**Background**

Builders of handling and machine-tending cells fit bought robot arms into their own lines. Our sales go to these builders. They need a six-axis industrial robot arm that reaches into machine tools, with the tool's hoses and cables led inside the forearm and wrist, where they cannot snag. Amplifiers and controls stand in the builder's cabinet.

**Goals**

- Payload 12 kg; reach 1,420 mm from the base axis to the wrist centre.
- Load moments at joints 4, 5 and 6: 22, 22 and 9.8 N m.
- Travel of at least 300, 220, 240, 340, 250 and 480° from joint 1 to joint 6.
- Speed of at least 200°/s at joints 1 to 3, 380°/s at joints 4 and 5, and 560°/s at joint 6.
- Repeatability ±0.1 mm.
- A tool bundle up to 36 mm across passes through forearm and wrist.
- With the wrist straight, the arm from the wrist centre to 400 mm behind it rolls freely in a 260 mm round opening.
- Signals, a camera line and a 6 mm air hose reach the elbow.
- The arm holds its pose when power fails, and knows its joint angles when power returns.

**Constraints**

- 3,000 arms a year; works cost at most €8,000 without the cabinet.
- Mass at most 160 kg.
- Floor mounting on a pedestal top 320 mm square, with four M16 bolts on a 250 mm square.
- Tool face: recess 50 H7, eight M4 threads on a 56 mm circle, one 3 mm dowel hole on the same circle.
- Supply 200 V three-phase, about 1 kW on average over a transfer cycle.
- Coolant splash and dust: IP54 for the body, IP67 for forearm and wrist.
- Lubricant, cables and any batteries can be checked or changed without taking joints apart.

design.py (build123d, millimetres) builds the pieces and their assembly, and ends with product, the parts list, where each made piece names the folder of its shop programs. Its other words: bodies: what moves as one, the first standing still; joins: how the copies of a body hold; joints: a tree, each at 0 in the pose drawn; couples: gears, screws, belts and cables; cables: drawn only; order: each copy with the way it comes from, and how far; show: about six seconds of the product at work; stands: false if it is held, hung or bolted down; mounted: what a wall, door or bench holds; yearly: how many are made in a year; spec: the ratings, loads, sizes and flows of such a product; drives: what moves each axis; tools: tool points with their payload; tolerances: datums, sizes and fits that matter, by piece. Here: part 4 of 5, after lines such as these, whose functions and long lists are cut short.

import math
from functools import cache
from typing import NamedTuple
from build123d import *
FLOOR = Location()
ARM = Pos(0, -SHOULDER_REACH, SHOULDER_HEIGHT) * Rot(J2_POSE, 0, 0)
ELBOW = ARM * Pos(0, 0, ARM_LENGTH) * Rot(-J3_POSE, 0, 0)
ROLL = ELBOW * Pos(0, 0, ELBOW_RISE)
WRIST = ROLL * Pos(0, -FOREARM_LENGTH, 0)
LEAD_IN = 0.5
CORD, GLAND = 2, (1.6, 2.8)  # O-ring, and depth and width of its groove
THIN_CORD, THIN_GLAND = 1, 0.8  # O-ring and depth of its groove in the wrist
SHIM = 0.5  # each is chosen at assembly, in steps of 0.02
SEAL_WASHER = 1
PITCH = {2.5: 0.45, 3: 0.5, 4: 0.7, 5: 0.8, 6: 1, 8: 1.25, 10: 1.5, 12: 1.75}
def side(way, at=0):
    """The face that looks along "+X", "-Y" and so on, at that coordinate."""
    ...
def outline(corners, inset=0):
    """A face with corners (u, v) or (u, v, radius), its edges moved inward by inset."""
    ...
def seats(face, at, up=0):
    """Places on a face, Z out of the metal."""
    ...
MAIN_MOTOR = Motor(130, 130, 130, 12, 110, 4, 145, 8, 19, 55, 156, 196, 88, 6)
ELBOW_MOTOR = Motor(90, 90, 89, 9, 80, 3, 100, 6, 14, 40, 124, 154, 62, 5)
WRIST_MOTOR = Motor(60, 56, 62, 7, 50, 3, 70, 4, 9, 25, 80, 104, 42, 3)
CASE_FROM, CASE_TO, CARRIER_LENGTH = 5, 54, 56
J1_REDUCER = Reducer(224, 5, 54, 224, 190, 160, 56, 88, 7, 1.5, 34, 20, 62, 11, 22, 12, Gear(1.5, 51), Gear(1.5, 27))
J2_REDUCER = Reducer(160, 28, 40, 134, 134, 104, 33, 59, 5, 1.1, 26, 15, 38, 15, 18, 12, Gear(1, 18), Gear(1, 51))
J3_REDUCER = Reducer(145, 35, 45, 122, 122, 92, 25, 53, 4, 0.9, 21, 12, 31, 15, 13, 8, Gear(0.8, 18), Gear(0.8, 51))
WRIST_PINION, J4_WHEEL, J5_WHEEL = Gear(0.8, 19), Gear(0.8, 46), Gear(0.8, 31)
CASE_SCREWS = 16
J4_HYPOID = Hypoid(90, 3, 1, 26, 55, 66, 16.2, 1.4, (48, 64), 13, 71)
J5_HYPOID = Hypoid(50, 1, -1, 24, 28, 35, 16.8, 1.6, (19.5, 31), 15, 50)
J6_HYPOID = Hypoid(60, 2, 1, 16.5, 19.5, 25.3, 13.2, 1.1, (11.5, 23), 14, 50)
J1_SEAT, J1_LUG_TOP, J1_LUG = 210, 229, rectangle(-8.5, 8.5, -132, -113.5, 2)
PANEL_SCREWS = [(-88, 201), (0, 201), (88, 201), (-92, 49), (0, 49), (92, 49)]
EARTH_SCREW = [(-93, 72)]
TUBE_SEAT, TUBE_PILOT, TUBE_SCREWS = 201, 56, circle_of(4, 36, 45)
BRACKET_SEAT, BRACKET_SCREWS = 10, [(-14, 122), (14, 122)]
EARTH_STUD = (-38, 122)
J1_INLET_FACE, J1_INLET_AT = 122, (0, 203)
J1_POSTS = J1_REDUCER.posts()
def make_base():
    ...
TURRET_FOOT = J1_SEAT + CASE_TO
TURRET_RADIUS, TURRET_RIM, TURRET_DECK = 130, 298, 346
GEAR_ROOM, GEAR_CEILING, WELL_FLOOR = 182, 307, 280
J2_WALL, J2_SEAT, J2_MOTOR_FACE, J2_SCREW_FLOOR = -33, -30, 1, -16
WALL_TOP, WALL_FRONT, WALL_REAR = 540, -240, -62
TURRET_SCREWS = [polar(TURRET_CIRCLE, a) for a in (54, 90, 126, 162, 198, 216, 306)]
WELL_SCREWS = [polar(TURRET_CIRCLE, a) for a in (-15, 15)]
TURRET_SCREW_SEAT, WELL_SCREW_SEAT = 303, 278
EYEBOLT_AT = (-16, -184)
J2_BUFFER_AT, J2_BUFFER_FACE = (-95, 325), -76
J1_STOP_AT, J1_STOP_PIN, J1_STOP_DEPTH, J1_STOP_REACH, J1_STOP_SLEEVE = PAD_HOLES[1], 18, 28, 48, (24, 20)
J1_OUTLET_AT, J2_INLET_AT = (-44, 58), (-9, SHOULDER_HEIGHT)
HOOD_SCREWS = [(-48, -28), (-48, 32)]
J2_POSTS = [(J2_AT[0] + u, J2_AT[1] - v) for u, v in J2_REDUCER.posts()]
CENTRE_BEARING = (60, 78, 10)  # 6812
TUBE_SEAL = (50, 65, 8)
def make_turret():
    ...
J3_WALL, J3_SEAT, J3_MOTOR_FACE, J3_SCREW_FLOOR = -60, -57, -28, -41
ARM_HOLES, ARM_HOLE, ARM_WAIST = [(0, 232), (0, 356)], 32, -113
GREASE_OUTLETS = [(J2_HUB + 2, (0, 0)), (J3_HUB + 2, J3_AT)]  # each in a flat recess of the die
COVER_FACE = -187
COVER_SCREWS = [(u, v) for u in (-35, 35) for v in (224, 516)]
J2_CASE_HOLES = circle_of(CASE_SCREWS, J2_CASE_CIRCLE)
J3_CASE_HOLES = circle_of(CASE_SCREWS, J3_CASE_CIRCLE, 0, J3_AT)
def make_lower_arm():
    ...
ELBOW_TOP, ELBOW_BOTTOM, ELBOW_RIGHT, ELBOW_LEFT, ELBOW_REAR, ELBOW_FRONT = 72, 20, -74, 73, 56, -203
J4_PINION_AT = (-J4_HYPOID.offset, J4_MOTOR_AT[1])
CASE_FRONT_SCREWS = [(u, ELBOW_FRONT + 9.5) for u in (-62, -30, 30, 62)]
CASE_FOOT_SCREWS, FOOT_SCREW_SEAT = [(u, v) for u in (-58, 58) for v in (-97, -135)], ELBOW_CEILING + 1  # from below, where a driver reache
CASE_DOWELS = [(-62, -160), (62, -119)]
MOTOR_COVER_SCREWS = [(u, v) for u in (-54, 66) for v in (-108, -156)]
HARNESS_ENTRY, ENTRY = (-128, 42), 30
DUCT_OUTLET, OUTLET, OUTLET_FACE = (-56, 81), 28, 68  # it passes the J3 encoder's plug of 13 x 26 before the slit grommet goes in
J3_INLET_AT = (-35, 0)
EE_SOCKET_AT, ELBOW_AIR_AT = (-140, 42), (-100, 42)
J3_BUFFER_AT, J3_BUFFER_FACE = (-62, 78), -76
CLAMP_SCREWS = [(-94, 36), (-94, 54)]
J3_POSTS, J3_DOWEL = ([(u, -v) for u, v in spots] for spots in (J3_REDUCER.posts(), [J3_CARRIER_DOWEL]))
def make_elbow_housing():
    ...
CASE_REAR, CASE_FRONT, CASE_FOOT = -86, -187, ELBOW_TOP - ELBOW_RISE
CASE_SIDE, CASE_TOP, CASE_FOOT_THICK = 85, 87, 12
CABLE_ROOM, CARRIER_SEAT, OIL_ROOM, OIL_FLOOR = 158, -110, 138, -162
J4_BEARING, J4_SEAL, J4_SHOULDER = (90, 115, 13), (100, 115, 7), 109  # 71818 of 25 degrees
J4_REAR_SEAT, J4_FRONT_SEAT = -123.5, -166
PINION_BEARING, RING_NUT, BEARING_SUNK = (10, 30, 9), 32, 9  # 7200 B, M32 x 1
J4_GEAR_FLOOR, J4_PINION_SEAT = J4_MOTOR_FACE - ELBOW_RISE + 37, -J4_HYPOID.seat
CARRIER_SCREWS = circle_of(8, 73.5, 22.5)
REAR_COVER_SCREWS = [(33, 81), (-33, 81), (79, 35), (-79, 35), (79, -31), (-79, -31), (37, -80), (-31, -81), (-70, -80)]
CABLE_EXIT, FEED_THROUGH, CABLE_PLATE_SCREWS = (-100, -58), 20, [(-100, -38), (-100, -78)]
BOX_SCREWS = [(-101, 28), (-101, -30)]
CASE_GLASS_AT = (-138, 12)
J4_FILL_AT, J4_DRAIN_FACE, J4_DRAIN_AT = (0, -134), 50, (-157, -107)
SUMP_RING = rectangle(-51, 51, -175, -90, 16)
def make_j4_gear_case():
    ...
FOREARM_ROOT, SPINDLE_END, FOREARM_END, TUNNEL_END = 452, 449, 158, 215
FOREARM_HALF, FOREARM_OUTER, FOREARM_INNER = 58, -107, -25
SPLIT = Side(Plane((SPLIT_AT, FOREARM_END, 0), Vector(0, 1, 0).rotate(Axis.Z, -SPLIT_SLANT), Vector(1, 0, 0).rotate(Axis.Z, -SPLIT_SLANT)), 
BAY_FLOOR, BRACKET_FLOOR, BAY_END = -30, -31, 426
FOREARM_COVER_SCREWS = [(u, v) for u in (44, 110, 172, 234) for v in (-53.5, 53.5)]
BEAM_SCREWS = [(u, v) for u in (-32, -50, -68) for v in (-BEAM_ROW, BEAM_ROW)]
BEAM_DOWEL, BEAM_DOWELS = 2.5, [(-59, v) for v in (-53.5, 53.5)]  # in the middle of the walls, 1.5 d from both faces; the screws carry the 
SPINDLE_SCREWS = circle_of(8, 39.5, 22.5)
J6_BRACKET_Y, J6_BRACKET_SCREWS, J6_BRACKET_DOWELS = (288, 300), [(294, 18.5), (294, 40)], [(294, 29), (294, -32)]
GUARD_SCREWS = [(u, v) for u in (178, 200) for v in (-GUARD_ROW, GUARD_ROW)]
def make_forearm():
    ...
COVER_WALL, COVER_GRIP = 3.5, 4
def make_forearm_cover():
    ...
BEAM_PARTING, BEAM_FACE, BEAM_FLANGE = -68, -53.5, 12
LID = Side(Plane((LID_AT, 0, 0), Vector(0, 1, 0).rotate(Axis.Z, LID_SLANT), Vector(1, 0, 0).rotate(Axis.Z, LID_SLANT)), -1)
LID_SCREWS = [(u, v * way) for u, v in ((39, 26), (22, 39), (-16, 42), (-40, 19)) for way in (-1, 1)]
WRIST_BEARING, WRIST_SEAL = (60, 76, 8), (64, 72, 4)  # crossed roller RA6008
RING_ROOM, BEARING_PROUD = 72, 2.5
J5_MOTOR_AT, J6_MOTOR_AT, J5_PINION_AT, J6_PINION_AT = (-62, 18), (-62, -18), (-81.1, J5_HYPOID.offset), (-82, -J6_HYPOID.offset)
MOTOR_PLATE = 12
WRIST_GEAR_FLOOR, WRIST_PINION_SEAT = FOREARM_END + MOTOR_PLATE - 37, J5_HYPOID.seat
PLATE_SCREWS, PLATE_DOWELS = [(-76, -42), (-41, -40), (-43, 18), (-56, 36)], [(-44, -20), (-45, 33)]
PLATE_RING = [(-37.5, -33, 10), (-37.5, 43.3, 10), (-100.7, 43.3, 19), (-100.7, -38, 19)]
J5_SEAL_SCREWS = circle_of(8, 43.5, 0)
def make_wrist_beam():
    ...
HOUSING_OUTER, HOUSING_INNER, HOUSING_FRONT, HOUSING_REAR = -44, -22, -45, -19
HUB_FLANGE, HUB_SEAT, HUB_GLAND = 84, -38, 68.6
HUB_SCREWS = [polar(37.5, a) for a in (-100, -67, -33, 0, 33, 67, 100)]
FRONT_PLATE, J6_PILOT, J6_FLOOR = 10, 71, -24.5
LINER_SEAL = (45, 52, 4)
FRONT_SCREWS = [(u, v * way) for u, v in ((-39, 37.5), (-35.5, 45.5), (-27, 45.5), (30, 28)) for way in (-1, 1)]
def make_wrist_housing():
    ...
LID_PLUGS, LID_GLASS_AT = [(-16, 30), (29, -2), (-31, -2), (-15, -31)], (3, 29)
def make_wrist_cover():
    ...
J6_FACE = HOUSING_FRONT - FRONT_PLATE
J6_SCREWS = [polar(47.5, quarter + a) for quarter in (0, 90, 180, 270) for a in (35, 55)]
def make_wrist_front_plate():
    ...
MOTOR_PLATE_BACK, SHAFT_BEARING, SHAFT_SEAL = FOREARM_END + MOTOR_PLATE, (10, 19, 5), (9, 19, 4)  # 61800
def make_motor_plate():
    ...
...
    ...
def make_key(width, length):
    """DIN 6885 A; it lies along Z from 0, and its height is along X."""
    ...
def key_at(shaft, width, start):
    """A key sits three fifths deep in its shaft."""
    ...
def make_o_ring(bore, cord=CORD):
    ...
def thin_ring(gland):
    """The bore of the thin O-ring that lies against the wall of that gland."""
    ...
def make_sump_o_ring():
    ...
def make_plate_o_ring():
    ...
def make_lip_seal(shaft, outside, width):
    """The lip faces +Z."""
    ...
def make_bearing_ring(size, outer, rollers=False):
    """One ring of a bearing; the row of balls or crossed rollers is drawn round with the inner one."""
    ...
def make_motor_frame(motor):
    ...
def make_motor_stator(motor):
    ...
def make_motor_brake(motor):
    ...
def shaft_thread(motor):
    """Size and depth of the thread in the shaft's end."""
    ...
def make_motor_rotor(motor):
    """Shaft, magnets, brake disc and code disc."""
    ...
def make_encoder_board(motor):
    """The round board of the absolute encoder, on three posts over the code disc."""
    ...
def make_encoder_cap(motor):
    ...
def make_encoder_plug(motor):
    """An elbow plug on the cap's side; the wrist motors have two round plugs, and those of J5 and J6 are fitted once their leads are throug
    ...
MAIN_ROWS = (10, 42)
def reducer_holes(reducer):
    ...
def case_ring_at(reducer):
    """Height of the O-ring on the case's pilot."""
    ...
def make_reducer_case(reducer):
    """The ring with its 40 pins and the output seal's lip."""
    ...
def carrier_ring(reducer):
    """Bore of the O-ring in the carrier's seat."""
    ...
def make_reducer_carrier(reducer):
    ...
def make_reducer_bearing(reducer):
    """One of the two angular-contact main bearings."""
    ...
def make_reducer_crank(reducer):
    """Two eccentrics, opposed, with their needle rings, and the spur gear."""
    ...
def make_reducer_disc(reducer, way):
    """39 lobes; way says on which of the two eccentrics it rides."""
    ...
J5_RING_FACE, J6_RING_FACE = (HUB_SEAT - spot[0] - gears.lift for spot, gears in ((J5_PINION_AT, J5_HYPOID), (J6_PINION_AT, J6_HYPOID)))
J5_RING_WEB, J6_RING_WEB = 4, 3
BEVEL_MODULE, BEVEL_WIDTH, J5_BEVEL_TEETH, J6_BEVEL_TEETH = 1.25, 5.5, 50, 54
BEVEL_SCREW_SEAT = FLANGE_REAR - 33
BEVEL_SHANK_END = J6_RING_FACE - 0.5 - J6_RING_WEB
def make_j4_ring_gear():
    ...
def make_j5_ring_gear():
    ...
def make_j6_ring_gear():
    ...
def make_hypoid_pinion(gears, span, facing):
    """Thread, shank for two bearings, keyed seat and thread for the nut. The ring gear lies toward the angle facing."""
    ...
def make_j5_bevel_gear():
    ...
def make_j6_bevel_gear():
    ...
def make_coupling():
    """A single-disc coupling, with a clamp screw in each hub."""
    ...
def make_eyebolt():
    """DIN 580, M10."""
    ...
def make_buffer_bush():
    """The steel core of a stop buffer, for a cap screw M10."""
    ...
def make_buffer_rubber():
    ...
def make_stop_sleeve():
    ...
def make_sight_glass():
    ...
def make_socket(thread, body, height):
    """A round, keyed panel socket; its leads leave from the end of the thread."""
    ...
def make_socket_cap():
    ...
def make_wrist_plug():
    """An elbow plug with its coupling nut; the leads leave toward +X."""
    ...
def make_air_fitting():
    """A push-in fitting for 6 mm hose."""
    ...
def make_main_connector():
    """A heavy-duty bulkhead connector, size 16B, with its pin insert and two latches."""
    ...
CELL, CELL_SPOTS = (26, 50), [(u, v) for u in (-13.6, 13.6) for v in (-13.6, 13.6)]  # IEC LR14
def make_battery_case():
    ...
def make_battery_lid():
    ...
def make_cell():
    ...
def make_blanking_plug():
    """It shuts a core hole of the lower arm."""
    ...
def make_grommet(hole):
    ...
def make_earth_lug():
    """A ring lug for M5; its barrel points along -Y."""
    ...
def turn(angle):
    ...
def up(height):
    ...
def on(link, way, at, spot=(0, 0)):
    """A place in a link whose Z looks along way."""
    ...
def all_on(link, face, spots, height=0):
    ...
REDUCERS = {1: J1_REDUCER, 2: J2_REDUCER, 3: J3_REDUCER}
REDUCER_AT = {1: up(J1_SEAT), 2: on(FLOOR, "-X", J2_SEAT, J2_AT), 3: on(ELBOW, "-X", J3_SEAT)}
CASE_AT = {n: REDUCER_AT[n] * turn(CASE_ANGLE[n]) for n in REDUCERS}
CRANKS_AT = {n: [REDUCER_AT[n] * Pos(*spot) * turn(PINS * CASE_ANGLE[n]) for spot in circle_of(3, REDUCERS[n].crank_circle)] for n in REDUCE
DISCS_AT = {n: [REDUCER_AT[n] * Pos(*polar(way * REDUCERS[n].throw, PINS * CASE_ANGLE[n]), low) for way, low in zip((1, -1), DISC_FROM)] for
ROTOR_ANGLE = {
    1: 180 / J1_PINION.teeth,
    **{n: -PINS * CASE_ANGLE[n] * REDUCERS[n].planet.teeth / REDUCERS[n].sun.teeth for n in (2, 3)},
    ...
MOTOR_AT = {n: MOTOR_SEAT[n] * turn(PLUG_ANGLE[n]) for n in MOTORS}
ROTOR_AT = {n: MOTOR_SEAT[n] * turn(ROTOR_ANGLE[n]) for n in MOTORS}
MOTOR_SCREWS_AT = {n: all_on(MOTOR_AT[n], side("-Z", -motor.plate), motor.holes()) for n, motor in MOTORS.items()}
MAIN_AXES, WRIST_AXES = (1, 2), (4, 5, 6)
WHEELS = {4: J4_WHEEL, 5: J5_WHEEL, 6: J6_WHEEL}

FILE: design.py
SPAN = {4: J4_SPAN, 5: WRIST_SPAN, 6: WRIST_SPAN}
HYPOIDS = {4: J4_HYPOID, 5: J5_HYPOID, 6: J6_HYPOID}
WHEEL_ANGLE = {4: 180 / J4_WHEEL.teeth, **{n: 180 - ROTOR_ANGLE[n] + 180 / WHEELS[n].teeth for n in (5, 6)}}
HYPOID_AT = {
    4: on(ROLL, "-Z", J4_PINION_SEAT - J4_SPAN, J4_PINION_AT) * turn(WHEEL_ANGLE[4]),
    **{n: on(WRIST, "+Y", WRIST_PINION_SEAT + WRIST_SPAN, spot) * turn(WHEEL_ANGLE[n]) for n, spot in ((5, J5_PINION_AT), (6, J6_PINION_AT))},
}
PINION_BEARINGS_AT = [HYPOID_AT[n] * up(low) for n in WRIST_AXES for low in (-SPAN[n], -PINION_BEARING[2])]
SPACERS_AT = {n: HYPOID_AT[n] * up(PINION_BEARING[2] - SPAN[n]) for n in WRIST_AXES}
DRIVE_SHAFT_AT = on(WRIST, "-Y", MOTOR_PLATE_BACK, J6_MOTOR_AT) * turn(ROTOR_ANGLE[6])
SPINDLE_AT = on(ROLL, "-Y", SPINDLE_REAR)
CARRIER_AT = on(ROLL, "-Y", CARRIER_SEAT + CARRIER_FLANGE)
J4_BEARINGS_AT = [on(ROLL, "-Y", J4_REAR_SEAT + J4_BEARING[2]), on(ROLL, "-Y", J4_FRONT_SEAT)]
COLLAR_AT = J4_BEARINGS_AT[1] * up(J4_BEARING[2] + SHIM)
WRIST_SOCKET_AT = ROLL * CABLE_PLATE_FACE.at(*CABLE_EXIT).location
WRIST_PLUG_AT = WRIST_SOCKET_AT * turn(135)
J3_WASHERS_AT = all_on(ELBOW, side("+X", J3_SCREW_FLOOR), J3_POSTS)
HUB_AT, BEVEL_AT, FLANGE_AT = on(WRIST, "-X", HUB_SEAT), on(WRIST, "-X", 0), on(WRIST, "-Y", 0)
J5_SEAL_RING_AT, J6_SEAL_RING_AT = on(WRIST, "+X", BEAM_FACE), FLANGE_AT * up(J6_BARREL_END)
WRIST_BEARINGS_AT = [HUB_AT * up(HUB_JOURNAL), FLANGE_AT * up(J6_BEARING_AT)]
BEVEL_BEARINGS_AT = [HUB_AT, HUB_AT * up(HUB_LENGTH - BEVEL_BEARING[2])]
BATTERY_BOX_AT = PANEL_FACE.at(*BATTERY_AT).location
USER_SOCKETS_AT = [PANEL_FACE.at(*USER_SOCKET_AT).location, ROLL * BOX_FACE.at(*BOX_USER_AT).location]
SMALL_SOCKETS_AT = [PANEL_FACE.at(*CAMERA_SOCKET_AT).location, ROLL * BOX_FACE.at(*BOX_CAMERA_AT).location, on(ELBOW, "+X", ELBOW_LEFT, EE_SOCKET_AT)]
AIR_FITTINGS_AT = [PANEL_FACE.at(*AIR_INLET_AT).location, on(ELBOW, "+X", ELBOW_LEFT, ELBOW_AIR_AT)]
BUFFERS_AT = [on(FLOOR, "-X", J2_BUFFER_FACE, J2_BUFFER_AT), on(ELBOW, "-X", J3_BUFFER_FACE, J3_BUFFER_AT)]
SEAL_BOLTS_AT = [*(on(ARM, "-X", face, spot) for face, spot in GREASE_OUTLETS), on(ELBOW, "+Y", ELBOW_REAR, J3_INLET_AT)]
WELL_SCREWS_AT = seats(side("+Z", WELL_SCREW_SEAT), WELL_SCREWS)
PLUGS_AT = [
    on(FLOOR, "+X", J1_INLET_FACE, J1_INLET_AT), on(FLOOR, "+Z", TURRET_DECK, J1_OUTLET_AT), on(FLOOR, "+Y", WALL_REAR, J2_INLET_AT),
    on(ROLL, "+Z", CASE_TOP + 1, J4_FILL_AT), on(ROLL, "+X", J4_DRAIN_FACE + 1, J4_DRAIN_AT),
]
EARTH_AT = on(FLOOR, "-Z", BRACKET_SEAT, EARTH_STUD) * turn(180)
J1_STOP_SEAT = on(FLOOR, "-Z", TURRET_FOOT, J1_STOP_AT)
IN_GLAND, IN_THIN_GLAND = GLAND[0] / 2, THIN_GLAND / 2

if __name__ == "__main__":
    assembly = Compound(children=[
        # base
        FLOOR * make_base(),  # Base-1
        FLOOR * make_harness_bracket(),  # Harness bracket-1
        *[place * make_screw(5, 12) for place in seats(side("-Z", BRACKET_SEAT), BRACKET_SCREWS, BRACKET_THICK)],  # Bracket screw with thread lock
        EARTH_AT * make_washer(5.3, 10, 0.6),  # Earth washer-1
        EARTH_AT * up(0.6) * make_earth_lug(),  # Earth lug-1
        EARTH_AT * up(1.6) * make_screw(5, 10),  # Earth screw-1
        *[place * make_plug(10) for place in PLUGS_AT],  # Taper plug
        up(TUBE_SEAT) * make_cable_tube(),  # Cable tube-1
        up(TUBE_SEAT - 5) * make_o_ring(TUBE_PILOT - 2 * CORD),  # Tube O-ring-1
        *[place * make_screw(4, 10) for place in seats(side("+Z", TUBE_SEAT), TUBE_SCREWS, TUBE_FLANGE)],  # Tube screw
        FLOOR * make_connector_panel(),  # Connector panel-1
        *[place * make_screw(5, 10) for place in seats(PANEL_FACE, PANEL_SCREWS + EARTH_SCREW)],  # Panel screw with thread lock
        PANEL_FACE.at(*CONNECTOR_AT).location * make_main_connector(),  # Main connector-1
        *[place * make_screw(4, 8) for place in seats(PANEL_FACE, CONNECTOR_SCREWS, 4)],  # Connector screw
        BATTERY_BOX_AT * make_battery_case(),  # Battery case-1
        *[BATTERY_BOX_AT * Pos(*spot, 3 - CELL[1]) * make_cell() for spot in CELL_SPOTS],  # Cell
        BATTERY_BOX_AT * up(3) * make_battery_lid(),  # Battery lid-1
        *[place * make_screw(4, 12) for place in seats(PANEL_FACE, BATTERY_SCREWS, 7)],  # Battery screw
        *[place * make_socket(24, 30, 14) for place in USER_SOCKETS_AT],  # User socket
        *[place * make_socket_cap() for place in USER_SOCKETS_AT],  # Socket cap
        *[place * make_socket(16, 20, 14) for place in SMALL_SOCKETS_AT],  # Signal socket
        *[place * make_air_fitting() for place in AIR_FITTINGS_AT],  # Air fitting
        # J1
        REDUCER_AT[1] * make_reducer_carrier(J1_REDUCER),  # J1 reducer carrier-1
        CASE_AT[1] * make_reducer_case(J1_REDUCER),  # J1 reducer case-1
        *[REDUCER_AT[1] * up(low) * make_reducer_bearing(J1_REDUCER) for low in MAIN_ROWS],  # J1 main bearing
        *[place * make_reducer_crank(J1_REDUCER) for place in CRANKS_AT[1]],  # J1 crank
        DISCS_AT[1][0] * make_reducer_disc(J1_REDUCER, 1),  # J1 first disc-1
        DISCS_AT[1][1] * make_reducer_disc(J1_REDUCER, -1),  # J1 second disc-1
        REDUCER_AT[1] * up(IN_GLAND) * make_o_ring(carrier_ring(J1_REDUCER)),  # J1 carrier O-ring-1
        up(TURRET_FOOT - IN_GLAND) * make_o_ring(J1_REDUCER.pilot + 2),  # J1 case O-ring-1
        *[place * make_screw(12, 60) for place in seats(side("+Z", J1_SEAT), J1_POSTS, CARRIER_LENGTH - 13)],  # J1 carrier screw
        up(CENTRE_GEAR_FOOT) * make_centre_gear(),  # Centre gear-1
        up(CENTRE_GEAR_FOOT) * make_centre_wheel(),  # Centre wheel-1
        up(CENTRE_GEAR_FOOT) * make_bearing_ring(CENTRE_BEARING, True),  # J1 centre bearing outer-1
        up(CENTRE_GEAR_FOOT) * make_bearing_ring(CENTRE_BEARING, False),  # J1 centre bearing inner-1
        up(GEAR_CEILING) * make_bearing_ring(CENTRE_BEARING, True),  # Turret bearing outer-1
        up(GEAR_CEILING) * make_bearing_ring(CENTRE_BEARING, False),  # Turret bearing inner-1
        FLOOR * make_turret(),  # Turret-1
        *[place * make_screw(8, 55) for place in seats(side("+Z", TURRET_SCREW_SEAT), TURRET_SCREWS)],  # Turret screw
        *[place * up(SEAL_WASHER) * make_screw(8, 30) for place in WELL_SCREWS_AT],  # Well screw
        *[place * make_washer(8.3, 13, SEAL_WASHER) for place in WELL_SCREWS_AT + SEAL_BOLTS_AT],  # Seal washer
        on(FLOOR, "-Z", TURRET_DECK - 4) * make_lip_seal(*TUBE_SEAL),  # Tube seal-1
        J1_STOP_SEAT * make_j1_stop(),  # J1 stop-1
        J1_STOP_SEAT * up(J1_STOP_REACH - J1_STOP_SLEEVE[1]) * make_stop_sleeve(),  # J1 stop sleeve-1

        on(FLOOR, "+Z", WALL_TOP + 2, EYEBOLT_AT) * make_eyebolt(),  # Eyebolt-1
        FLOOR * make_harness_hood(),  # Harness hood-1
        *[place * make_screw(6, 12) for place in seats(side("+Z", TURRET_DECK), HOOD_SCREWS, HOOD_THICK)],  # Hood screw with thread lock
        ROTOR_AT[1] * make_j1_pinion(),  # J1 pinion-1
        ROTOR_AT[1] * up(J1_PINION_TEETH[1]) * make_washer(6.4, 24, 2),  # J1 pinion washer-1
        ROTOR_AT[1] * up(J1_PINION_TEETH[1] + 2) * make_screw(6, 16),  # J1 pinion screw with thread lock-1
        # motors of J1 and J2
        *[MOTOR_AT[n] * make_motor_frame(MAIN_MOTOR) for n in MAIN_AXES],  # Main motor frame
        *[MOTOR_AT[n] * make_motor_stator(MAIN_MOTOR) for n in MAIN_AXES],  # Main motor stator
        *[MOTOR_AT[n] * make_motor_brake(MAIN_MOTOR) for n in MAIN_AXES],  # Main motor brake
        *[ROTOR_AT[n] * make_motor_rotor(MAIN_MOTOR) for n in MAIN_AXES],  # Main motor rotor
        *[MOTOR_AT[n] * make_encoder_board(MAIN_MOTOR) for n in MAIN_AXES],  # Main encoder board
        *[MOTOR_AT[n] * make_encoder_cap(MAIN_MOTOR) for n in MAIN_AXES],  # Main encoder cap
        *[MOTOR_AT[n] * make_encoder_plug(MAIN_MOTOR) for n in MAIN_AXES],  # Main encoder plug
        *[MOTOR_AT[n] * up(-IN_GLAND) * make_o_ring(MAIN_MOTOR.pilot + 1) for n in MAIN_AXES],  # Main motor O-ring
        *[place * make_screw(8, 25) for n in MAIN_AXES for place in MOTOR_SCREWS_AT[n]],  # Main motor screw
        # J2
        REDUCER_AT[2] * make_reducer_carrier(J2_REDUCER),  # J2 reducer carrier-1
        CASE_AT[2] * make_reducer_case(J2_REDUCER),  # J2 reducer case-1
        *[REDUCER_AT[2] * up(low) * make_reducer_bearing(J2_REDUCER) for low in MAIN_ROWS],  # J2 main bearing
        *[place * make_reducer_crank(J2_REDUCER) for place in CRANKS_AT[2]],  # J2 crank
        DISCS_AT[2][0] * make_reducer_disc(J2_REDUCER, 1),  # J2 first disc-1
        DISCS_AT[2][1] * make_reducer_disc(J2_REDUCER, -1),  # J2 second disc-1
        REDUCER_AT[2] * up(IN_GLAND) * make_o_ring(carrier_ring(J2_REDUCER)),  # J2 carrier O-ring-1
        CASE_AT[2] * up(case_ring_at(J2_REDUCER)) * make_o_ring(J2_REDUCER.pilot - 2 * CORD),  # J2 case O-ring-1
        *[place * make_screw(12, 30) for place in seats(side("+X", J2_SCREW_FLOOR), J2_POSTS)],  # J2 carrier screw
        *[place * make_screw(6, 25) for place in all_on(ARM, side("+X", J2_SEAT - J2_REDUCER.flange_from), J2_CASE_HOLES)],  # J2 case screw
        ROTOR_AT[2] * make_j2_input_gear(),  # J2 input gear-1
        ROTOR_AT[2] * up(J2_INPUT.teeth[2]) * make_screw(6, 55),  # J2 input screw with thread lock-1
        *[place * make_buffer_bush() for place in BUFFERS_AT],  # Buffer bush
        *[place * make_buffer_rubber() for place in BUFFERS_AT],  # Buffer rubber
        *[place * up(10) * make_screw(10, 25) for place in BUFFERS_AT],  # Buffer screw
        ARM * make_lower_arm(),  # Lower arm-1
        *[place * up(SEAL_WASHER) * make_screw(8, 10) for place in SEAL_BOLTS_AT],  # Seal bolt
        *[on(ARM, "+X", ARM_WAIST, spot) * make_blanking_plug() for spot in ARM_HOLES],  # Blanking plug
        ARM * make_harness_cover(),  # Harness cover-1
        *[place * make_screw(6, 12) for place in all_on(ARM, side("-X", COVER_FACE), COVER_SCREWS, COVER_THICK)],  # Harness cover screw with thread lock
        # J3
        REDUCER_AT[3] * make_reducer_carrier(J3_REDUCER),  # J3 reducer carrier-1
        CASE_AT[3] * make_reducer_case(J3_REDUCER),  # J3 reducer case-1
        *[REDUCER_AT[3] * up(low) * make_reducer_bearing(J3_REDUCER) for low in MAIN_ROWS],  # J3 main bearing
        *[place * make_reducer_crank(J3_REDUCER) for place in CRANKS_AT[3]],  # J3 crank
        DISCS_AT[3][0] * make_reducer_disc(J3_REDUCER, 1),  # J3 first disc-1
        DISCS_AT[3][1] * make_reducer_disc(J3_REDUCER, -1),  # J3 second disc-1
        REDUCER_AT[3] * up(IN_GLAND) * make_o_ring(carrier_ring(J3_REDUCER)),  # J3 carrier O-ring-1
        CASE_AT[3] * up(case_ring_at(J3_REDUCER)) * make_o_ring(J3_REDUCER.pilot - 2 * CORD),  # J3 case O-ring-1
        *[place * make_dowel(8, 20) for place in all_on(ELBOW, side("-X", J3_SEAT), J3_DOWEL, -10.5)],  # J3 dowel
        *[place * make_washer(8.4, 15, 1.6) for place in J3_WASHERS_AT],  # J3 carrier washer
        *[place * up(1.6) * make_screw(8, 35) for place in J3_WASHERS_AT],  # J3 carrier screw
        *[place * make_screw(6, 20) for place in all_on(ARM, side("+X", J3_SEAT - J3_REDUCER.flange_from), J3_CASE_HOLES)],  # J3 case screw
        ROTOR_AT[3] * make_j3_input_gear(),  # J3 input gear-1
        ROTOR_AT[3] * up(J3_INPUT.teeth[2]) * make_screw(5, 70),  # J3 input screw with thread lock-1
        MOTOR_AT[3] * make_motor_frame(ELBOW_MOTOR),  # Elbow motor frame-1
        MOTOR_AT[3] * make_motor_stator(ELBOW_MOTOR),  # Elbow motor stator-1
        MOTOR_AT[3] * make_motor_brake(ELBOW_MOTOR),  # Elbow motor brake-1
        ROTOR_AT[3] * make_motor_rotor(ELBOW_MOTOR),  # Elbow motor rotor-1
        MOTOR_AT[3] * make_encoder_board(ELBOW_MOTOR),  # Elbow encoder board-1
        MOTOR_AT[3] * make_encoder_cap(ELBOW_MOTOR),  # Elbow encoder cap-1
        MOTOR_AT[3] * make_encoder_plug(ELBOW_MOTOR),  # Elbow encoder plug-1
        MOTOR_AT[3] * up(-IN_GLAND) * make_o_ring(ELBOW_MOTOR.pilot + 1),  # Elbow motor O-ring-1
        *[place * make_screw(6, 20) for place in MOTOR_SCREWS_AT[3]],  # Elbow motor screw
        ELBOW * make_elbow_housing(),  # Elbow housing-1
        on(ELBOW, "-X", ELBOW_RIGHT, HARNESS_ENTRY) * make_grommet(ENTRY),  # Entry grommet-1
        on(ELBOW, "+X", OUTLET_FACE, DUCT_OUTLET) * make_grommet(OUTLET),  # Outlet grommet-1
        ELBOW * make_harness_clamp(),  # Harness clamp-1
        *[place * make_screw(5, 10) for place in all_on(ELBOW, side("-X", ELBOW_RIGHT), CLAMP_SCREWS, CLAMP_THICK)],  # Clamp screw with thread lock
        ELBOW * make_j4_motor_cover(),  # J4 motor cover-1
        *[place * make_screw(4, 10) for place in all_on(ELBOW, side("-Z", ELBOW_BOTTOM), MOTOR_COVER_SCREWS, 2)],  # Motor cover screw with thread lock
        # motors and first stages of J4, J5 and J6
        *[MOTOR_AT[n] * make_motor_frame(WRIST_MOTOR) for n in WRIST_AXES],  # Wrist motor frame
        *[MOTOR_AT[n] * make_motor_stator(WRIST_MOTOR) for n in WRIST_AXES],  # Wrist motor stator
        *[MOTOR_AT[n] * make_motor_brake(WRIST_MOTOR) for n in WRIST_AXES],  # Wrist motor brake
        *[ROTOR_AT[n] * make_motor_rotor(WRIST_MOTOR) for n in WRIST_AXES],  # Wrist motor rotor
        *[MOTOR_AT[n] * make_encoder_board(WRIST_MOTOR) for n in WRIST_AXES],  # Wrist encoder board
        *[MOTOR_AT[n] * make_encoder_cap(WRIST_MOTOR) for n in WRIST_AXES],  # Wrist encoder cap
        *[MOTOR_AT[n] * make_encoder_plug(WRIST_MOTOR) for n in WRIST_AXES],  # Wrist encoder plug
        *[MOTOR_AT[n] * up(-IN_GLAND) * make_o_ring(WRIST_MOTOR.pilot + 1) for n in (4, 5)],  # Wrist motor O-ring
        *[place * make_screw(4, 14) for n in WRIST_AXES for place in MOTOR_SCREWS_AT[n]],  # Wrist motor screw
        *[ROTOR_AT[n] * make_motor_pinion() for n in (4, 5)],  # Motor pinion
        *[ROTOR_AT[n] * up(PINION_SCREW_SEAT) * make_screw(3, 14) for n in (4, 5)],  # Pinion screw with thread lock
        HYPOID_AT[4] * make_hypoid_pinion(J4_HYPOID, J4_SPAN, 90 - WHEEL_ANGLE[4]),  # J4 hypoid pinion-1
        HYPOID_AT[5] * make_hypoid_pinion(J5_HYPOID, WRIST_SPAN, -WHEEL_ANGLE[5]),  # J5 hypoid pinion-1
        HYPOID_AT[6] * make_hypoid_pinion(J6_HYPOID, WRIST_SPAN, -WHEEL_ANGLE[6]),  # J6 hypoid pinion-1
        *[place * make_bearing_ring(PINION_BEARING, True) for place in PINION_BEARINGS_AT],  # Pinion bearing outer
        *[place * make_bearing_ring(PINION_BEARING, False) for place in PINION_BEARINGS_AT],  # Pinion bearing inner
        SPACERS_AT[4] * make_j4_spacer(),  # J4 spacer-1
        SPACERS_AT[4] * make_j4_outer_spacer(),  # J4 outer spacer-1
        *[SPACERS_AT[n] * make_wrist_spacer() for n in (5, 6)],  # Wrist spacer
        *[SPACERS_AT[n] * make_wrist_outer_spacer() for n in (5, 6)],  # Wrist outer spacer
        *[HYPOID_AT[n] * up(-PINION_BEARING[2] - SHIM) * make_washer(10.2, 16, SHIM) for n in WRIST_AXES],  # Pinion shim
        *[HYPOID_AT[n] * make_ring_nut() for n in WRIST_AXES],  # Ring nut
        *[HYPOID_AT[n] * key_at(PINION_BEARING[0], 3, 2) * make_key(3, WHEEL_KEY) for n in WRIST_AXES],  # Wheel key
        HYPOID_AT[4] * make_j4_wheel(),  # J4 wheel-1
        HYPOID_AT[5] * make_j5_wheel(),  # J5 wheel-1
        HYPOID_AT[6] * make_j6_wheel(),  # J6 wheel-1
        *[HYPOID_AT[n] * up(WHEEL_LENGTH) * make_nut() for n in WRIST_AXES],  # Wheel nut with thread lock
        # J4
        ROLL * make_j4_gear_case(),  # J4 gear case-1
        ROLL * make_sump_o_ring(),  # Sump O-ring-1
        *[place * make_dowel(6, 16) for place in all_on(ELBOW, side("+Z", ELBOW_TOP), CASE_DOWELS, -8.5)],  # Case dowel
        *[place * make_screw(6, 25) for place in all_on(ROLL, side("+Z", CASE_FOOT), CASE_FRONT_SCREWS, CASE_FOOT_THICK)],  # Case front screw
        *[place * make_screw(6, 20) for place in all_on(ELBOW, side("-Z", FOOT_SCREW_SEAT), CASE_FOOT_SCREWS)],  # Case foot screw
        SPINDLE_AT * make_j4_spindle(),  # J4 spindle-1
        on(SPINDLE_AT, "-Z", J4_RING_SEAT) * turn(90) * make_j4_ring_gear(),  # J4 ring gear-1
        *[place * make_screw(4, 10) for place in all_on(SPINDLE_AT, side("+Z", SPINDLE_FLANGE[1]), J4_RING_SCREWS)],  # J4 ring screw
        *[place * make_bearing_ring(J4_BEARING, True) for place in J4_BEARINGS_AT],  # J4 bearing outer
        *[place * make_bearing_ring(J4_BEARING, False) for place in J4_BEARINGS_AT],  # J4 bearing inner
        *[place * up(low) * make_washer(90.2, 99, SHIM) for place, low in zip(J4_BEARINGS_AT, (-SHIM, J4_BEARING[2]))],  # J4 shim
        CARRIER_AT * make_j4_bearing_carrier(),  # J4 bearing carrier-1
        CARRIER_AT * up(CARRIER_RING_AT) * make_o_ring(OIL_ROOM - 2 * CORD),  # J4 O-ring-1
        *[place * make_screw(4, 12) for place in all_on(CARRIER_AT, UNDER, CARRIER_SCREWS, -4)],  # J4 carrier screw
        *[place * make_lip_seal(*J4_SEAL) for place in (CARRIER_AT * up(LEAD_IN), on(ROLL, "+Y", CASE_FRONT + LEAD_IN))],  # J4 seal
        COLLAR_AT * make_j4_collar(),  # J4 collar-1
        COLLAR_AT * up(COLLAR_LENGTH - IN_GLAND) * make_o_ring(J4_BEARING[0]),  # Collar O-ring-1
        SPINDLE_AT * make_j4_cap(),  # J4 cap-1
        SPINDLE_AT * up(IN_THIN_GLAND) * make_o_ring(thin_ring(SPINDLE_GLAND), THIN_CORD),  # Cap O-ring-1
        *[place * make_screw(6, 100) for place in all_on(SPINDLE_AT, UNDER, SPINDLE_SCREWS, CAP_BODY - 6)],  # Spindle screw
        on(ROLL, "-Y", PIPE_REAR) * make_j4_pipe(),  # J4 pipe-1
        ROLL * make_rear_gasket(),  # Rear gasket-1
        ROLL * make_rear_cover(),  # Rear cover-1
        on(ROLL, "+Y", REAR_COVER_SEAT) * make_lip_seal(*PIPE_SEAL),  # Pipe seal-1
        *[place * make_button_screw(12) for place in all_on(ROLL, REAR_COVER_FACE, REAR_COVER_SCREWS)],  # Rear cover screw
        *[place * make_sight_glass() for place in (on(ROLL, "+X", CASE_SIDE, CASE_GLASS_AT), WRIST * LID.at(*LID_GLASS_AT, -2).location)],  # Sight glass
        ROLL * make_connector_box(),  # Connector box-1
        *[place * make_screw(6, 12) for place in all_on(ROLL, side("+X", CASE_SIDE), BOX_SCREWS, BOX_THICK)],  # Box screw with thread lock
        ROLL * make_cable_gasket(),  # Cable gasket-1
        ROLL * make_cable_plate(),  # Cable plate-1
        WRIST_SOCKET_AT * make_socket(FEED_THROUGH, 24, 14),  # Wrist socket-1
        WRIST_PLUG_AT * make_wrist_plug(),  # Wrist plug-1
        *[place * make_screw(4, 10) for place in all_on(ROLL, CABLE_PLATE_FACE, CABLE_PLATE_SCREWS)],  # Cable plate screw with thread lock
        # forearm
        WRIST * make_forearm(),  # Forearm-1
        WRIST * make_forearm_gasket(),  # Forearm gasket-1
        WRIST * make_forearm_cover(),  # Forearm cover-1
        *[place * make_screw(4, 12) for place in all_on(WRIST, SPLIT, FOREARM_COVER_SCREWS, COVER_GRIP)],  # Forearm cover screw
        WRIST * make_conduit_guard(),  # Conduit guard-1
        *[place * make_screw(3, 8) for place in all_on(WRIST, side("+X", FOREARM_INNER), GUARD_SCREWS, GUARD_THICK)],  # Guard screw with thread lock
        WRIST * make_j6_motor_bracket(),  # J6 motor bracket-1
        *[place * make_screw(5, 16) for place in all_on(WRIST, side("-X", BRACKET_FLOOR), J6_BRACKET_SCREWS, J6_BRACKET_FOOT)],  # J6 bracket screw with thread lock
        *[place * make_dowel(4, 8) for place in all_on(WRIST, side("-X", BRACKET_FLOOR), J6_BRACKET_DOWELS, -4)],  # Bracket dowel
        ROTOR_AT[6] * up(COUPLING_AT) * make_coupling(),  # Coupling-1
        DRIVE_SHAFT_AT * make_j6_drive_shaft(),  # J6 drive shaft-1
        DRIVE_SHAFT_AT * up(MOTOR_PLATE - SHAFT_BEARING[2]) * make_bearing_ring(SHAFT_BEARING, True),  # Shaft bearing outer-1
        DRIVE_SHAFT_AT * up(MOTOR_PLATE - SHAFT_BEARING[2]) * make_bearing_ring(SHAFT_BEARING, False),  # Shaft bearing inner-1
        DRIVE_SHAFT_AT * up(2.5) * make_lip_seal(*SHAFT_SEAL),  # Shaft seal-1
        WRIST * make_plate_o_ring(),  # Plate O-ring-1
        WRIST * make_motor_plate(),  # Motor plate-1
        *[place * make_screw(4, 10) for place in all_on(WRIST, side("+Y", MOTOR_PLATE_BACK), PLATE_SCREWS, -8)],  # Motor plate screw
        *[place * make_dowel(BEAM_DOWEL, 12) for place in all_on(WRIST, side("+Y", FOREARM_END), BEAM_DOWELS, -6.5)],  # Beam dowel
        *[place * make_dowel(4, 12) for place in all_on(WRIST, side("+Y", FOREARM_END), PLATE_DOWELS, -6.5)],  # Plate dowel
        WRIST * make_wrist_beam(),  # Wrist beam-1
        *[place * make_screw(4, 20) for place in all_on(WRIST, side("-Y", FOREARM_END), BEAM_SCREWS, BEAM_FLANGE)],  # Beam screw
        WRIST * make_wrist_gasket(),  # Wrist gasket-1
        WRIST * make_wrist_cover(),  # Wrist cover-1
        *[place * make_screw(3, 8) for place in all_on(WRIST, LID, LID_SCREWS, -3)],  # Wrist cover screw
        *[place * make_plug(8) for place in all_on(WRIST, LID, LID_PLUGS, 2)],  # Oil plug
        # J5 and J6
        *[place * make_bearing_ring(WRIST_BEARING, True, True) for place in WRIST_BEARINGS_AT],  # Wrist bearing outer
        *[place * make_bearing_ring(WRIST_BEARING, False, True) for place in WRIST_BEARINGS_AT],  # Wrist bearing inner
        *[place * up(low) * make_washer(60.1, 64, SHIM) for place, low in zip(WRIST_BEARINGS_AT, (WRIST_BEARING[2], -SHIM))],  # Wrist shim
        *[place * up(low) * make_washer(RING_ROOM, 75.8, SHIM) for place in WRIST_BEARINGS_AT for low in (-SHIM, WRIST_BEARING[2])],  # Outer shim
        *[place * make_lip_seal(*WRIST_SEAL) for place in (HUB_AT * up(HUB_JOURNAL - 5), on(J6_SEAL_RING_AT, "-Z", J6_SEAL_RING_THICK))],  # Wrist seal
        J5_SEAL_RING_AT * up(IN_THIN_GLAND) * make_o_ring(thin_ring(J5_GLAND), THIN_CORD),  # J5 O-ring-1
        J5_SEAL_RING_AT * make_j5_seal_ring(),  # J5 seal ring-1
        *[place * make_screw(3, 10) for place in all_on(J5_SEAL_RING_AT, TOP, J5_SEAL_SCREWS, J5_SEAL_RING_THICK - 3.5)],  # J5 seal ring screw
        HUB_AT * make_j5_hub(),  # J5 hub-1
        HUB_AT * make_j5_ring_gear(),  # J5 ring gear-1
        *[place * make_screw(4, 10) for place in all_on(HUB_AT, TOP, J5_RING_SCREWS, HUB_LENGTH + J5_RING_WEB)],  # J5 ring screw
        *[place * make_bearing_ring(BEVEL_BEARING, True) for place in BEVEL_BEARINGS_AT],  # Bevel bearing outer
        *[place * make_bearing_ring(BEVEL_BEARING, False) for place in BEVEL_BEARINGS_AT],  # Bevel bearing inner
        BEVEL_BEARINGS_AT[0] * up(BEVEL_BEARING[2]) * make_bevel_spacer(),  # Bevel spacer-1
        *[HUB_AT * up(low) * make_washer(15.1, 21, SHIM) for low in (-SHIM, HUB_LENGTH - BEVEL_BEARING[2] - SHIM, HUB_LENGTH)],  # Bevel shim
        BEVEL_AT * make_j5_bevel_gear(),  # Bevel pinion-1
        HUB_AT * make_j6_ring_gear(),  # J6 ring gear-1
        HUB_AT * up(J6_RING_FACE - J6_RING_WEB) * make_washer(6.4, 18, 1.6),  # Bevel washer-1
        HUB_AT * up(J6_RING_FACE - J6_RING_WEB + 1.6) * make_screw(6, 12),  # Bevel shank screw with thread lock-1
        HUB_AT * up(-IN_THIN_GLAND) * make_o_ring(thin_ring(HUB_GLAND), THIN_CORD),  # Hub O-ring-1
        WRIST * make_wrist_housing(),  # Wrist housing-1
        *[place * make_screw(4, 16) for place in all_on(WRIST, side("+X", HOUSING_INNER), HUB_SCREWS, -5.5)],  # Hub screw
        WRIST * make_wrist_front_plate(),  # Wrist front plate-1
        *[place * make_screw(4, 12) for place in all_on(WRIST, side("-Y", J6_FACE), FRONT_SCREWS, -4.5)],  # Front plate screw
        FLANGE_AT * make_j6_housing(),  # J6 housing-1
        *[place * make_screw(3, 14) for place in all_on(WRIST, side("-Y", J6_FACE), J6_SCREWS, 6)],  # J6 housing screw

        FLANGE_AT * up(J6_RING_AT) * make_o_ring(J6_PILOT - 2 * CORD),  # J6 pilot O-ring-1
        J6_SEAL_RING_AT * up(IN_THIN_GLAND) * make_o_ring(thin_ring(J6_GLAND), THIN_CORD),  # J6 O-ring-1
        J6_SEAL_RING_AT * make_j6_seal_ring(),  # J6 seal ring-1
        *[place * make_screw(2.5, 12) for place in all_on(J6_SEAL_RING_AT, TOP, J6_SEAL_SCREWS, J6_SEAL_RING_THICK)],  # J6 seal ring screw
        FLANGE_AT * make_tool_flange(),  # Tool flange-1
        FLANGE_AT * make_j6_bevel_gear(),  # Bevel wheel-1
        *[place * make_screw(3, 40) for place in all_on(FLANGE_AT, side("-Z", BEVEL_SCREW_SEAT), BEVEL_SCREWS)],  # Bevel wheel screw
        FLANGE_AT * up(-J6_FLOOR - LINER_SEAL[2]) * make_lip_seal(*LINER_SEAL),  # Liner seal-1
        FLANGE_AT * make_wrist_liner(),  # Wrist liner-1
    ])


# ================================================================ parts list
YELLOW, GREY, BLACK, BLACKENED, RED = "#f0cc1e paint", "#4a4643 paint", "#1c1c1e paint", "blackened steel", "#d0242e plastic"
CAST_ALLOY, DIE_ALLOY, PLATE_ALLOY = "aluminium A356", "aluminium A380", "aluminium 6061-T6"
CAST_TEMPER = "T6"  # the foundry solution treats and ages the A356 castings before they are machined
GEAR_STEEL, STEEL, SHEET, THICK_SHEET, RUBBER = "case-hardening steel 16MnCr5", "steel C45", "steel DC01", "mild steel S235", "rubber NBR"
COUNT, PIECES = {}, {}


def made(material, finish, *names, count=1):
    for name in names:
        COUNT[name], PIECES[name] = count, {"folder": name.lower().replace(" ", "_"), "material": material, "finish": finish}


def bought(name, count, sold_as, finish="steel", material="steel", **more):
    COUNT[name], PIECES[name] = count, {"bought": sold_as, "finish": finish, "material": material, **more}


def standard(sold_as, finish=BLACKENED, **counts):
    for name, count in counts.items():
        COUNT[name.replace("_", " ")], PIECES[name.replace("_", " ")] = count, {"bought": sold_as, "finish": finish}


def thread(male, size, spots, start, end, pitch=0):
    return [{"male": male, "d": size, "pitch": pitch or PITCH[size], "from": [*spot, start], "to": [*spot, end]} for spot in spots]


def copies(*names):
    """Every copy of the pieces named; a copy's own name stands for itself."""
    return [copy for name in names for copy in ([f"{name}-{k + 1}" for k in range(COUNT[name])] if name in COUNT else [name])]


made("ductile iron", GREY, "Base")
made("ductile iron", YELLOW, "Turret")
made(CAST_ALLOY, YELLOW, "Lower arm", "Elbow housing", "J4 gear case", "Forearm", "Wrist beam", "Wrist housing")
made(DIE_ALLOY, YELLOW, "Forearm cover")
made(PLATE_ALLOY, YELLOW, "Wrist cover", "Wrist front plate", "J5 seal ring")
made(PLATE_ALLOY, BLACK, "Rear cover")
made(PLATE_ALLOY, "black anodised", "J4 pipe")
made(PLATE_ALLOY, "aluminium", "Motor plate", "J6 motor bracket", "J4 bearing carrier")
made(GEAR_STEEL, "steel", "Centre gear", "Centre wheel", "J1 pinion", "J2 input gear", "J3 input gear", "J6 drive shaft", "J4 wheel", "J5 wheel", "J6 wheel")
made(GEAR_STEEL, "steel", "Motor pinion", count=2)
made(STEEL, "steel", "Cable tube", "J4 spindle", "J4 cap", "J4 spacer", "J4 outer spacer", "Bevel spacer", "J5 hub")
made(STEEL, "steel", "Wrist spacer", "Wrist outer spacer", count=2)
made(STEEL, "steel", "Ring nut", count=3)
made(STEEL, BLACKENED, "J6 housing", "J6 seal ring", "Tool flange", "Wrist liner", "J4 collar", "J1 stop")
made(RUBBER, "black rubber", "Wrist gasket", "Forearm gasket", "Rear gasket", "Cable gasket")
made(THICK_SHEET, GREY, "Connector panel", "Harness bracket")
made(THICK_SHEET, YELLOW, "Harness hood", "Harness cover", "Connector box")
made(THICK_SHEET, BLACK, "Cable plate")
made(SHEET, YELLOW, "J4 motor cover", "Harness clamp", "Conduit guard")

CENTRE = [(0, 0)]
PIECES["Ring nut"]["threads"] = thread(True, RING_NUT, CENTRE, *RING_NUT_THREAD, 1)
for name, face, spots in (("J4 gear case", side("-Z", J4_GEAR_FLOOR), [J4_PINION_AT]), ("Wrist beam", side("+Y", WRIST_GEAR_FLOOR), [J5_PINION_AT, J6_PINION_AT])):
    PIECES[name]["threads"] = [
        {"male": False, "d": RING_NUT, "pitch": 1, "from": list(face.at(*spot).origin), "to": list(face.at(*spot, 2 - BEARING_SUNK).origin)} for spot in spots
    ]
MOTOR_PARTS = ("motor frame", "motor stator", "motor brake", "encoder board", "encoder cap", "encoder plug", "motor rotor")
for kind, motor, count, rating, grams in (
    ("Main", MAIN_MOTOR, 2, "2.5 kW 8 N m 4500 rpm", (3600, 3600, 1200, 40, 130, 80, 1850)),
    ("Elbow", ELBOW_MOTOR, 1, "0.75 kW 2.4 N m 4500 rpm", (1200, 1250, 450, 25, 60, 40, 675)),
    ("Wrist", WRIST_MOTOR, 3, "0.2 kW 0.64 N m 6000 rpm", (400, 400, 160, 10, 25, 5, 200)),
):
    looks = (
        (BLACK, "aluminium"), ("copper", "steel"), ("steel", "steel"),
        ("green plastic", "FR4"),
        ("black plastic" if motor.small else RED, "PBT-GF30"),
        ("black plastic", "PA6"), ("steel", "steel"),
    )
    for part, look, mass in zip(MOTOR_PARTS, looks, grams):
        bought(f"{kind} {part}", count, f"AC servo motor 200 V {rating}, flange {motor.flange}, with shaft seal, 24 V brake and absolute encoder", *look, grams=mass)
    size, depth = shaft_thread(motor)
    PIECES[f"{kind} motor rotor"]["threads"] = thread(False, size, CENTRE, motor.shaft_length, motor.shaft_length - depth)

# N m in running, and at start and stop; those of J6 are the bevel set's.
REDUCER_RATING = {1: (490, 1225), 2: (412, 1030), 3: (245, 610), 6: (16, 40)}
REDUCER_PARTS = {"reducer carrier": 1, "reducer case": 1, "main bearing": 2, "crank": 3, "first disc": 1, "second disc": 1}
for n, sold_as, grams in (
    (1, "hollow two-stage cycloidal reducer", (4570, 5800, 400, 290, 960, 960)),
    (2, "two-stage cycloidal reducer", (2200, 1750, 260, 250, 400, 400)),
    (3, "two-stage cycloidal reducer", (1780, 1400, 220, 160, 370, 370)),
):
    for (part, count), mass in zip(REDUCER_PARTS.items(), grams):
        bought(f"J{n} {part}", count, f"{sold_as} {REDUCER_RATING[n][1]} N m at start and stop, with main bearings", BLACKENED if "reducer" in part else "steel", grams=mass)
PIECES["J1 reducer case"]["threads"] = thread(False, 8, reducer_holes(J1_REDUCER), CASE_TO, CASE_TO - 20)
for n in (2, 3):
    PIECES[f"J{n} reducer carrier"]["threads"] = thread(False, REDUCERS[n].screw, REDUCERS[n].posts(), 0, 20)

# The hypoid and bevel sets are matched pairs, cut and lapped by a gear maker; they run in the robot's own housings, where shims set their mesh.
for n, grams in ((4, (65, 370)), (5, (100, 180)), (6, (105, 70))):
    sold_as = f"hypoid gear set {HYPOIDS[n].teeth}:{HYPOIDS[n].starts}, hardened and lapped"
    bought(f"J{n} hypoid pinion", 1, sold_as, material=GEAR_STEEL, grams=grams[0], threads=thread(True, 8, CENTRE, WHEEL_LENGTH - 0.5, WHEEL_LENGTH + NUT_THREAD))
    bought(f"J{n} ring gear", 1, sold_as, material=GEAR_STEEL, grams=grams[1])
PIECES["J4 ring gear"]["threads"] = thread(False, 4, J4_RING_SCREWS, 0, 7)
BEVEL_SET = f"bevel gear set {J5_BEVEL_TEETH}:{J6_BEVEL_TEETH}, module {BEVEL_MODULE}, hardened and lapped"
bought("Bevel pinion", 1, BEVEL_SET, material=GEAR_STEEL, grams=230, threads=thread(False, 6, CENTRE, BEVEL_SHANK_END - HUB_SEAT, BEVEL_SHANK_END - HUB_SEAT - 14))
bought("Bevel wheel", 1, BEVEL_SET, material=GEAR_STEEL, grams=500)

for name, count, sold_as, grams in (
    ("J1 centre bearing", 1, PIECES["J1 crank"]["bought"], (45, 60)),
    ("Turret bearing", 1, "ball bearing 6812 C3, 60 x 78 x 10", (45, 60)),
    ("J4 bearing", 2, "angular contact ball bearing 71818, 25 degrees, 90 x 115 x 13", (120, 150)),
    ("Wrist bearing", 2, "crossed roller bearing RA6008, 60 x 76 x 8", (40, 50)),
    ("Bevel bearing", 2, "angular contact ball bearing 7202 B, 15 x 35 x 11", (24, 21)),
    ("Pinion bearing", 6, "angular contact ball bearing 7200 B, 10 x 30 x 9", (16, 14)),
    ("Shaft bearing", 1, "thin ball bearing 61800, 10 x 19 x 5", (3, 3)),
):
    for ring, mass in zip(("outer", "inner"), grams):
        bought(f"{name} {ring}", count, sold_as, grams=mass)

for name, count, size in (
    ("Tube seal", 1, TUBE_SEAL), ("J4 seal", 2, J4_SEAL), ("Pipe seal", 1, PIPE_SEAL), ("Wrist seal", 2, WRIST_SEAL), ("Shaft seal", 1, SHAFT_SEAL),
    ("Liner seal", 1, LINER_SEAL),
):
    bought(name, count, "rotary shaft lip seal %g x %g x %g, NBR" % size, "black rubber", RUBBER)
for name, count, bore in (
    ("Tube", 1, TUBE_PILOT - 2 * CORD), ("J1 case", 1, J1_REDUCER.pilot + 2), ("J4", 1, OIL_ROOM - 2 * CORD), ("Collar", 1, J4_BEARING[0]), ("J6 pilot", 1, J6_PILOT - 2 * CORD),
    ("Main motor", 2, MAIN_MOTOR.pilot + 1), ("Elbow motor", 1, ELBOW_MOTOR.pilot + 1), ("Wrist motor", 2, WRIST_MOTOR.pilot + 1),
    *((f"J{n} carrier", 1, carrier_ring(reducer)) for n, reducer in REDUCERS.items()), *((f"J{n} case", 1, REDUCERS[n].pilot - 2 * CORD) for n in (2, 3)),
):
    bought(f"{name} O-ring", count, f"ORING {bore}x{CORD}", "black rubber", RUBBER)
for name, diameter in (("J5", J5_GLAND), ("J6", J6_GLAND), ("Hub", HUB_GLAND), ("Cap", SPINDLE_GLAND)):
    bought(f"{name} O-ring", 1, f"ORING {thin_ring(diameter):g}x{THIN_CORD}", "black rubber", RUBBER)
for name, corners in (("Sump", SUMP_RING), ("Plate", PLATE_RING)):
    bought(f"{name} O-ring", 1, f"O-ring of cord {CORD}, {outline(corners).outer_wire().length:.0f} long, laid in its groove", "black rubber", RUBBER)

standard("ISO4762 M3x8", Wrist_cover_screw=len(LID_SCREWS), Guard_screw_with_thread_lock=len(GUARD_SCREWS))
standard("ISO4762 M3x10", J5_seal_ring_screw=len(J5_SEAL_SCREWS))
standard("ISO4762 M2.5x12", J6_seal_ring_screw=len(J6_SEAL_SCREWS))
standard("ISO4762 M3x14", J6_housing_screw=len(J6_SCREWS), Pinion_screw_with_thread_lock=2)
standard("ISO4762 M3x40", Bevel_wheel_screw=len(BEVEL_SCREWS))
standard("ISO4762 M4x8", Connector_screw=len(CONNECTOR_SCREWS))
standard(
    "ISO4762 M4x10",
    Tube_screw=len(TUBE_SCREWS),
    Motor_cover_screw_with_thread_lock=len(MOTOR_COVER_SCREWS),
    Motor_plate_screw=len(PLATE_SCREWS),
    J4_ring_screw=len(J4_RING_SCREWS),
    J5_ring_screw=len(J5_RING_SCREWS),
    Cable_plate_screw_with_thread_lock=len(CABLE_PLATE_SCREWS),
)
standard(
    "ISO4762 M4x12",
    Battery_screw=len(BATTERY_SCREWS),
    J4_carrier_screw=len(CARRIER_SCREWS),
    Front_plate_screw=len(FRONT_SCREWS),
    Forearm_cover_screw=len(FOREARM_COVER_SCREWS),
)
standard("ISO4762 M4x14", Wrist_motor_screw=12)
standard("ISO4762 M4x16", Hub_screw=len(HUB_SCREWS))
standard("ISO4762 M4x20", Beam_screw=len(BEAM_SCREWS))
standard("ISO4762 M5x10", Earth_screw=1, Panel_screw_with_thread_lock=len(PANEL_SCREWS + EARTH_SCREW), Clamp_screw_with_thread_lock=len(CLAMP_SCREWS))
standard("ISO4762 M5x12", Bracket_screw_with_thread_lock=len(BRACKET_SCREWS))
standard("ISO4762 M5x16", J6_bracket_screw_with_thread_lock=len(J6_BRACKET_SCREWS))
standard("ISO4762 M5x70", J3_input_screw_with_thread_lock=1)
standard(
    "ISO4762 M6x12",
    Hood_screw_with_thread_lock=len(HOOD_SCREWS),
    Harness_cover_screw_with_thread_lock=len(COVER_SCREWS),
    Box_screw_with_thread_lock=len(BOX_SCREWS),
    Bevel_shank_screw_with_thread_lock=1,
)
standard("ISO4762 M6x16", J1_pinion_screw_with_thread_lock=1)
standard("ISO4762 M6x20", J3_case_screw=CASE_SCREWS, Elbow_motor_screw=4, Case_foot_screw=len(CASE_FOOT_SCREWS))
standard("ISO4762 M6x25", J2_case_screw=CASE_SCREWS, Case_front_screw=len(CASE_FRONT_SCREWS))
standard("ISO4762 M6x55", J2_input_screw_with_thread_lock=1)
standard("ISO4762 M6x100", Spindle_screw=len(SPINDLE_SCREWS))
standard("ISO4762 M8x10", Seal_bolt=len(SEAL_BOLTS_AT))
standard("ISO4762 M8x25", Main_motor_screw=8)
standard("ISO4762 M8x30", Well_screw=len(WELL_SCREWS))
standard("ISO4762 M8x35", J3_carrier_screw=len(J3_POSTS))
standard("ISO4762 M8x55", Turret_screw=len(TURRET_SCREWS))
standard("ISO4762 M10x25", Buffer_screw=2)
standard("ISO4762 M12x30", J2_carrier_screw=len(J2_POSTS))
standard("ISO4762 M12x60", J1_carrier_screw=len(J1_POSTS))
standard("ISO7380 M4x12", Rear_cover_screw=len(REAR_COVER_SCREWS))
standard("ISO4032 M8", Wheel_nut_with_thread_lock=3)
standard("ISO2338 4x8", "steel", Bracket_dowel=len(J6_BRACKET_DOWELS))
standard("ISO2338 8x20", "steel", J3_dowel=len(J3_DOWEL))
standard(f"ISO2338 {BEAM_DOWEL}x12", "steel", Beam_dowel=len(BEAM_DOWELS))
standard("ISO2338 4x12", "steel", Plate_dowel=len(PLATE_DOWELS))
standard("ISO2338 6x16", "steel", Case_dowel=len(CASE_DOWELS))
for name, count, size in (("Oil plug", len(LID_PLUGS), 8), ("Taper plug", len(PLUGS_AT), 10)):
    bought(name, count, f"taper plug DIN 906 M{size} x 1, coated with thread sealant", BLACKENED, threads=thread(True, size, CENTRE, 0, -8, 1))
bought("Seal washer", len(WELL_SCREWS_AT + SEAL_BOLTS_AT), "bonded seal washer for M8, 8.3 x 13 x 1")
bought("J3 carrier washer", len(J3_POSTS), "hardened washer ISO 7092 8.4 x 15 x 1.6", BLACKENED)
bought("Pinion shim", 3, "shim ring 10.2 x 16 x 0.5")
bought("Bevel shim", 3, "shim ring 15.1 x 21 x 0.5")
bought("Wrist shim", 2, "shim ring 60.1 x 64 x 0.5")
bought("Outer shim", 4, "shim ring 72 x 75.8 x 0.5")
bought("J4 shim", 2, "shim ring 90.2 x 99 x 0.5")
bought("Earth washer", 1, "serrated lock washer DIN 6798 5.3 x 10 x 0.6", "zinc steel")
bought("Earth lug", 1, "ring lug M5 for 2.5 mm2", "tin", "copper")
bought("Wheel key", 3, f"parallel key DIN 6885 A 3 x 3 x {WHEEL_KEY}")
bought("J1 pinion washer", 1, "shaft end washer 6.4 x 24 x 2")
bought("Bevel washer", 1, "washer ISO 7093 6.4 x 18 x 1.6")
bought("Coupling", 1, "single-disc clamp shaft coupling 19 x 25, bores 9 and 9", "aluminium", "aluminium", grams=16)
bought("Eyebolt", 1, "eyebolt DIN 580 M10", "zinc steel", threads=thread(True, 10, CENTRE, 0, -17))
BUFFER = "stop buffer 30 x 20, rubber bonded to a steel bush"
bought("Buffer bush", 2, BUFFER, BLACKENED)
bought("Buffer rubber", 2, BUFFER, "black rubber", RUBBER)
bought("J1 stop sleeve", 1, "rubber sleeve %g x %g x %g" % (J1_STOP_PIN, *J1_STOP_SLEEVE), "black rubber", RUBBER)
bought("Sight glass", 2, "oil sight glass M16 x 1", "#3a3026 plastic", "PC", grams=4, threads=thread(True, 16, CENTRE, 0, -4, 1))
bought("Main connector", 1, "heavy-duty bulkhead connector 16B, 72 poles, 250 V 10 A", "zinc steel", "aluminium", grams=320)
bought(
    "Wrist socket", 1, "sealed round panel socket M20 x 1 with strain relief, 20 poles, 250 V 4 A, IP67", "zinc steel", "zinc", grams=35,
    threads=thread(True, FEED_THROUGH, CENTRE, 0, -9, 1) + thread(True, FEED_THROUGH, CENTRE, 4, 14, 1),
)
bought("Wrist plug", 1, "round elbow plug M20 x 1, 20 poles, 250 V 4 A, IP67", "black plastic", "PA6", grams=30, threads=thread(False, FEED_THROUGH, CENTRE, 4, 14, 1))
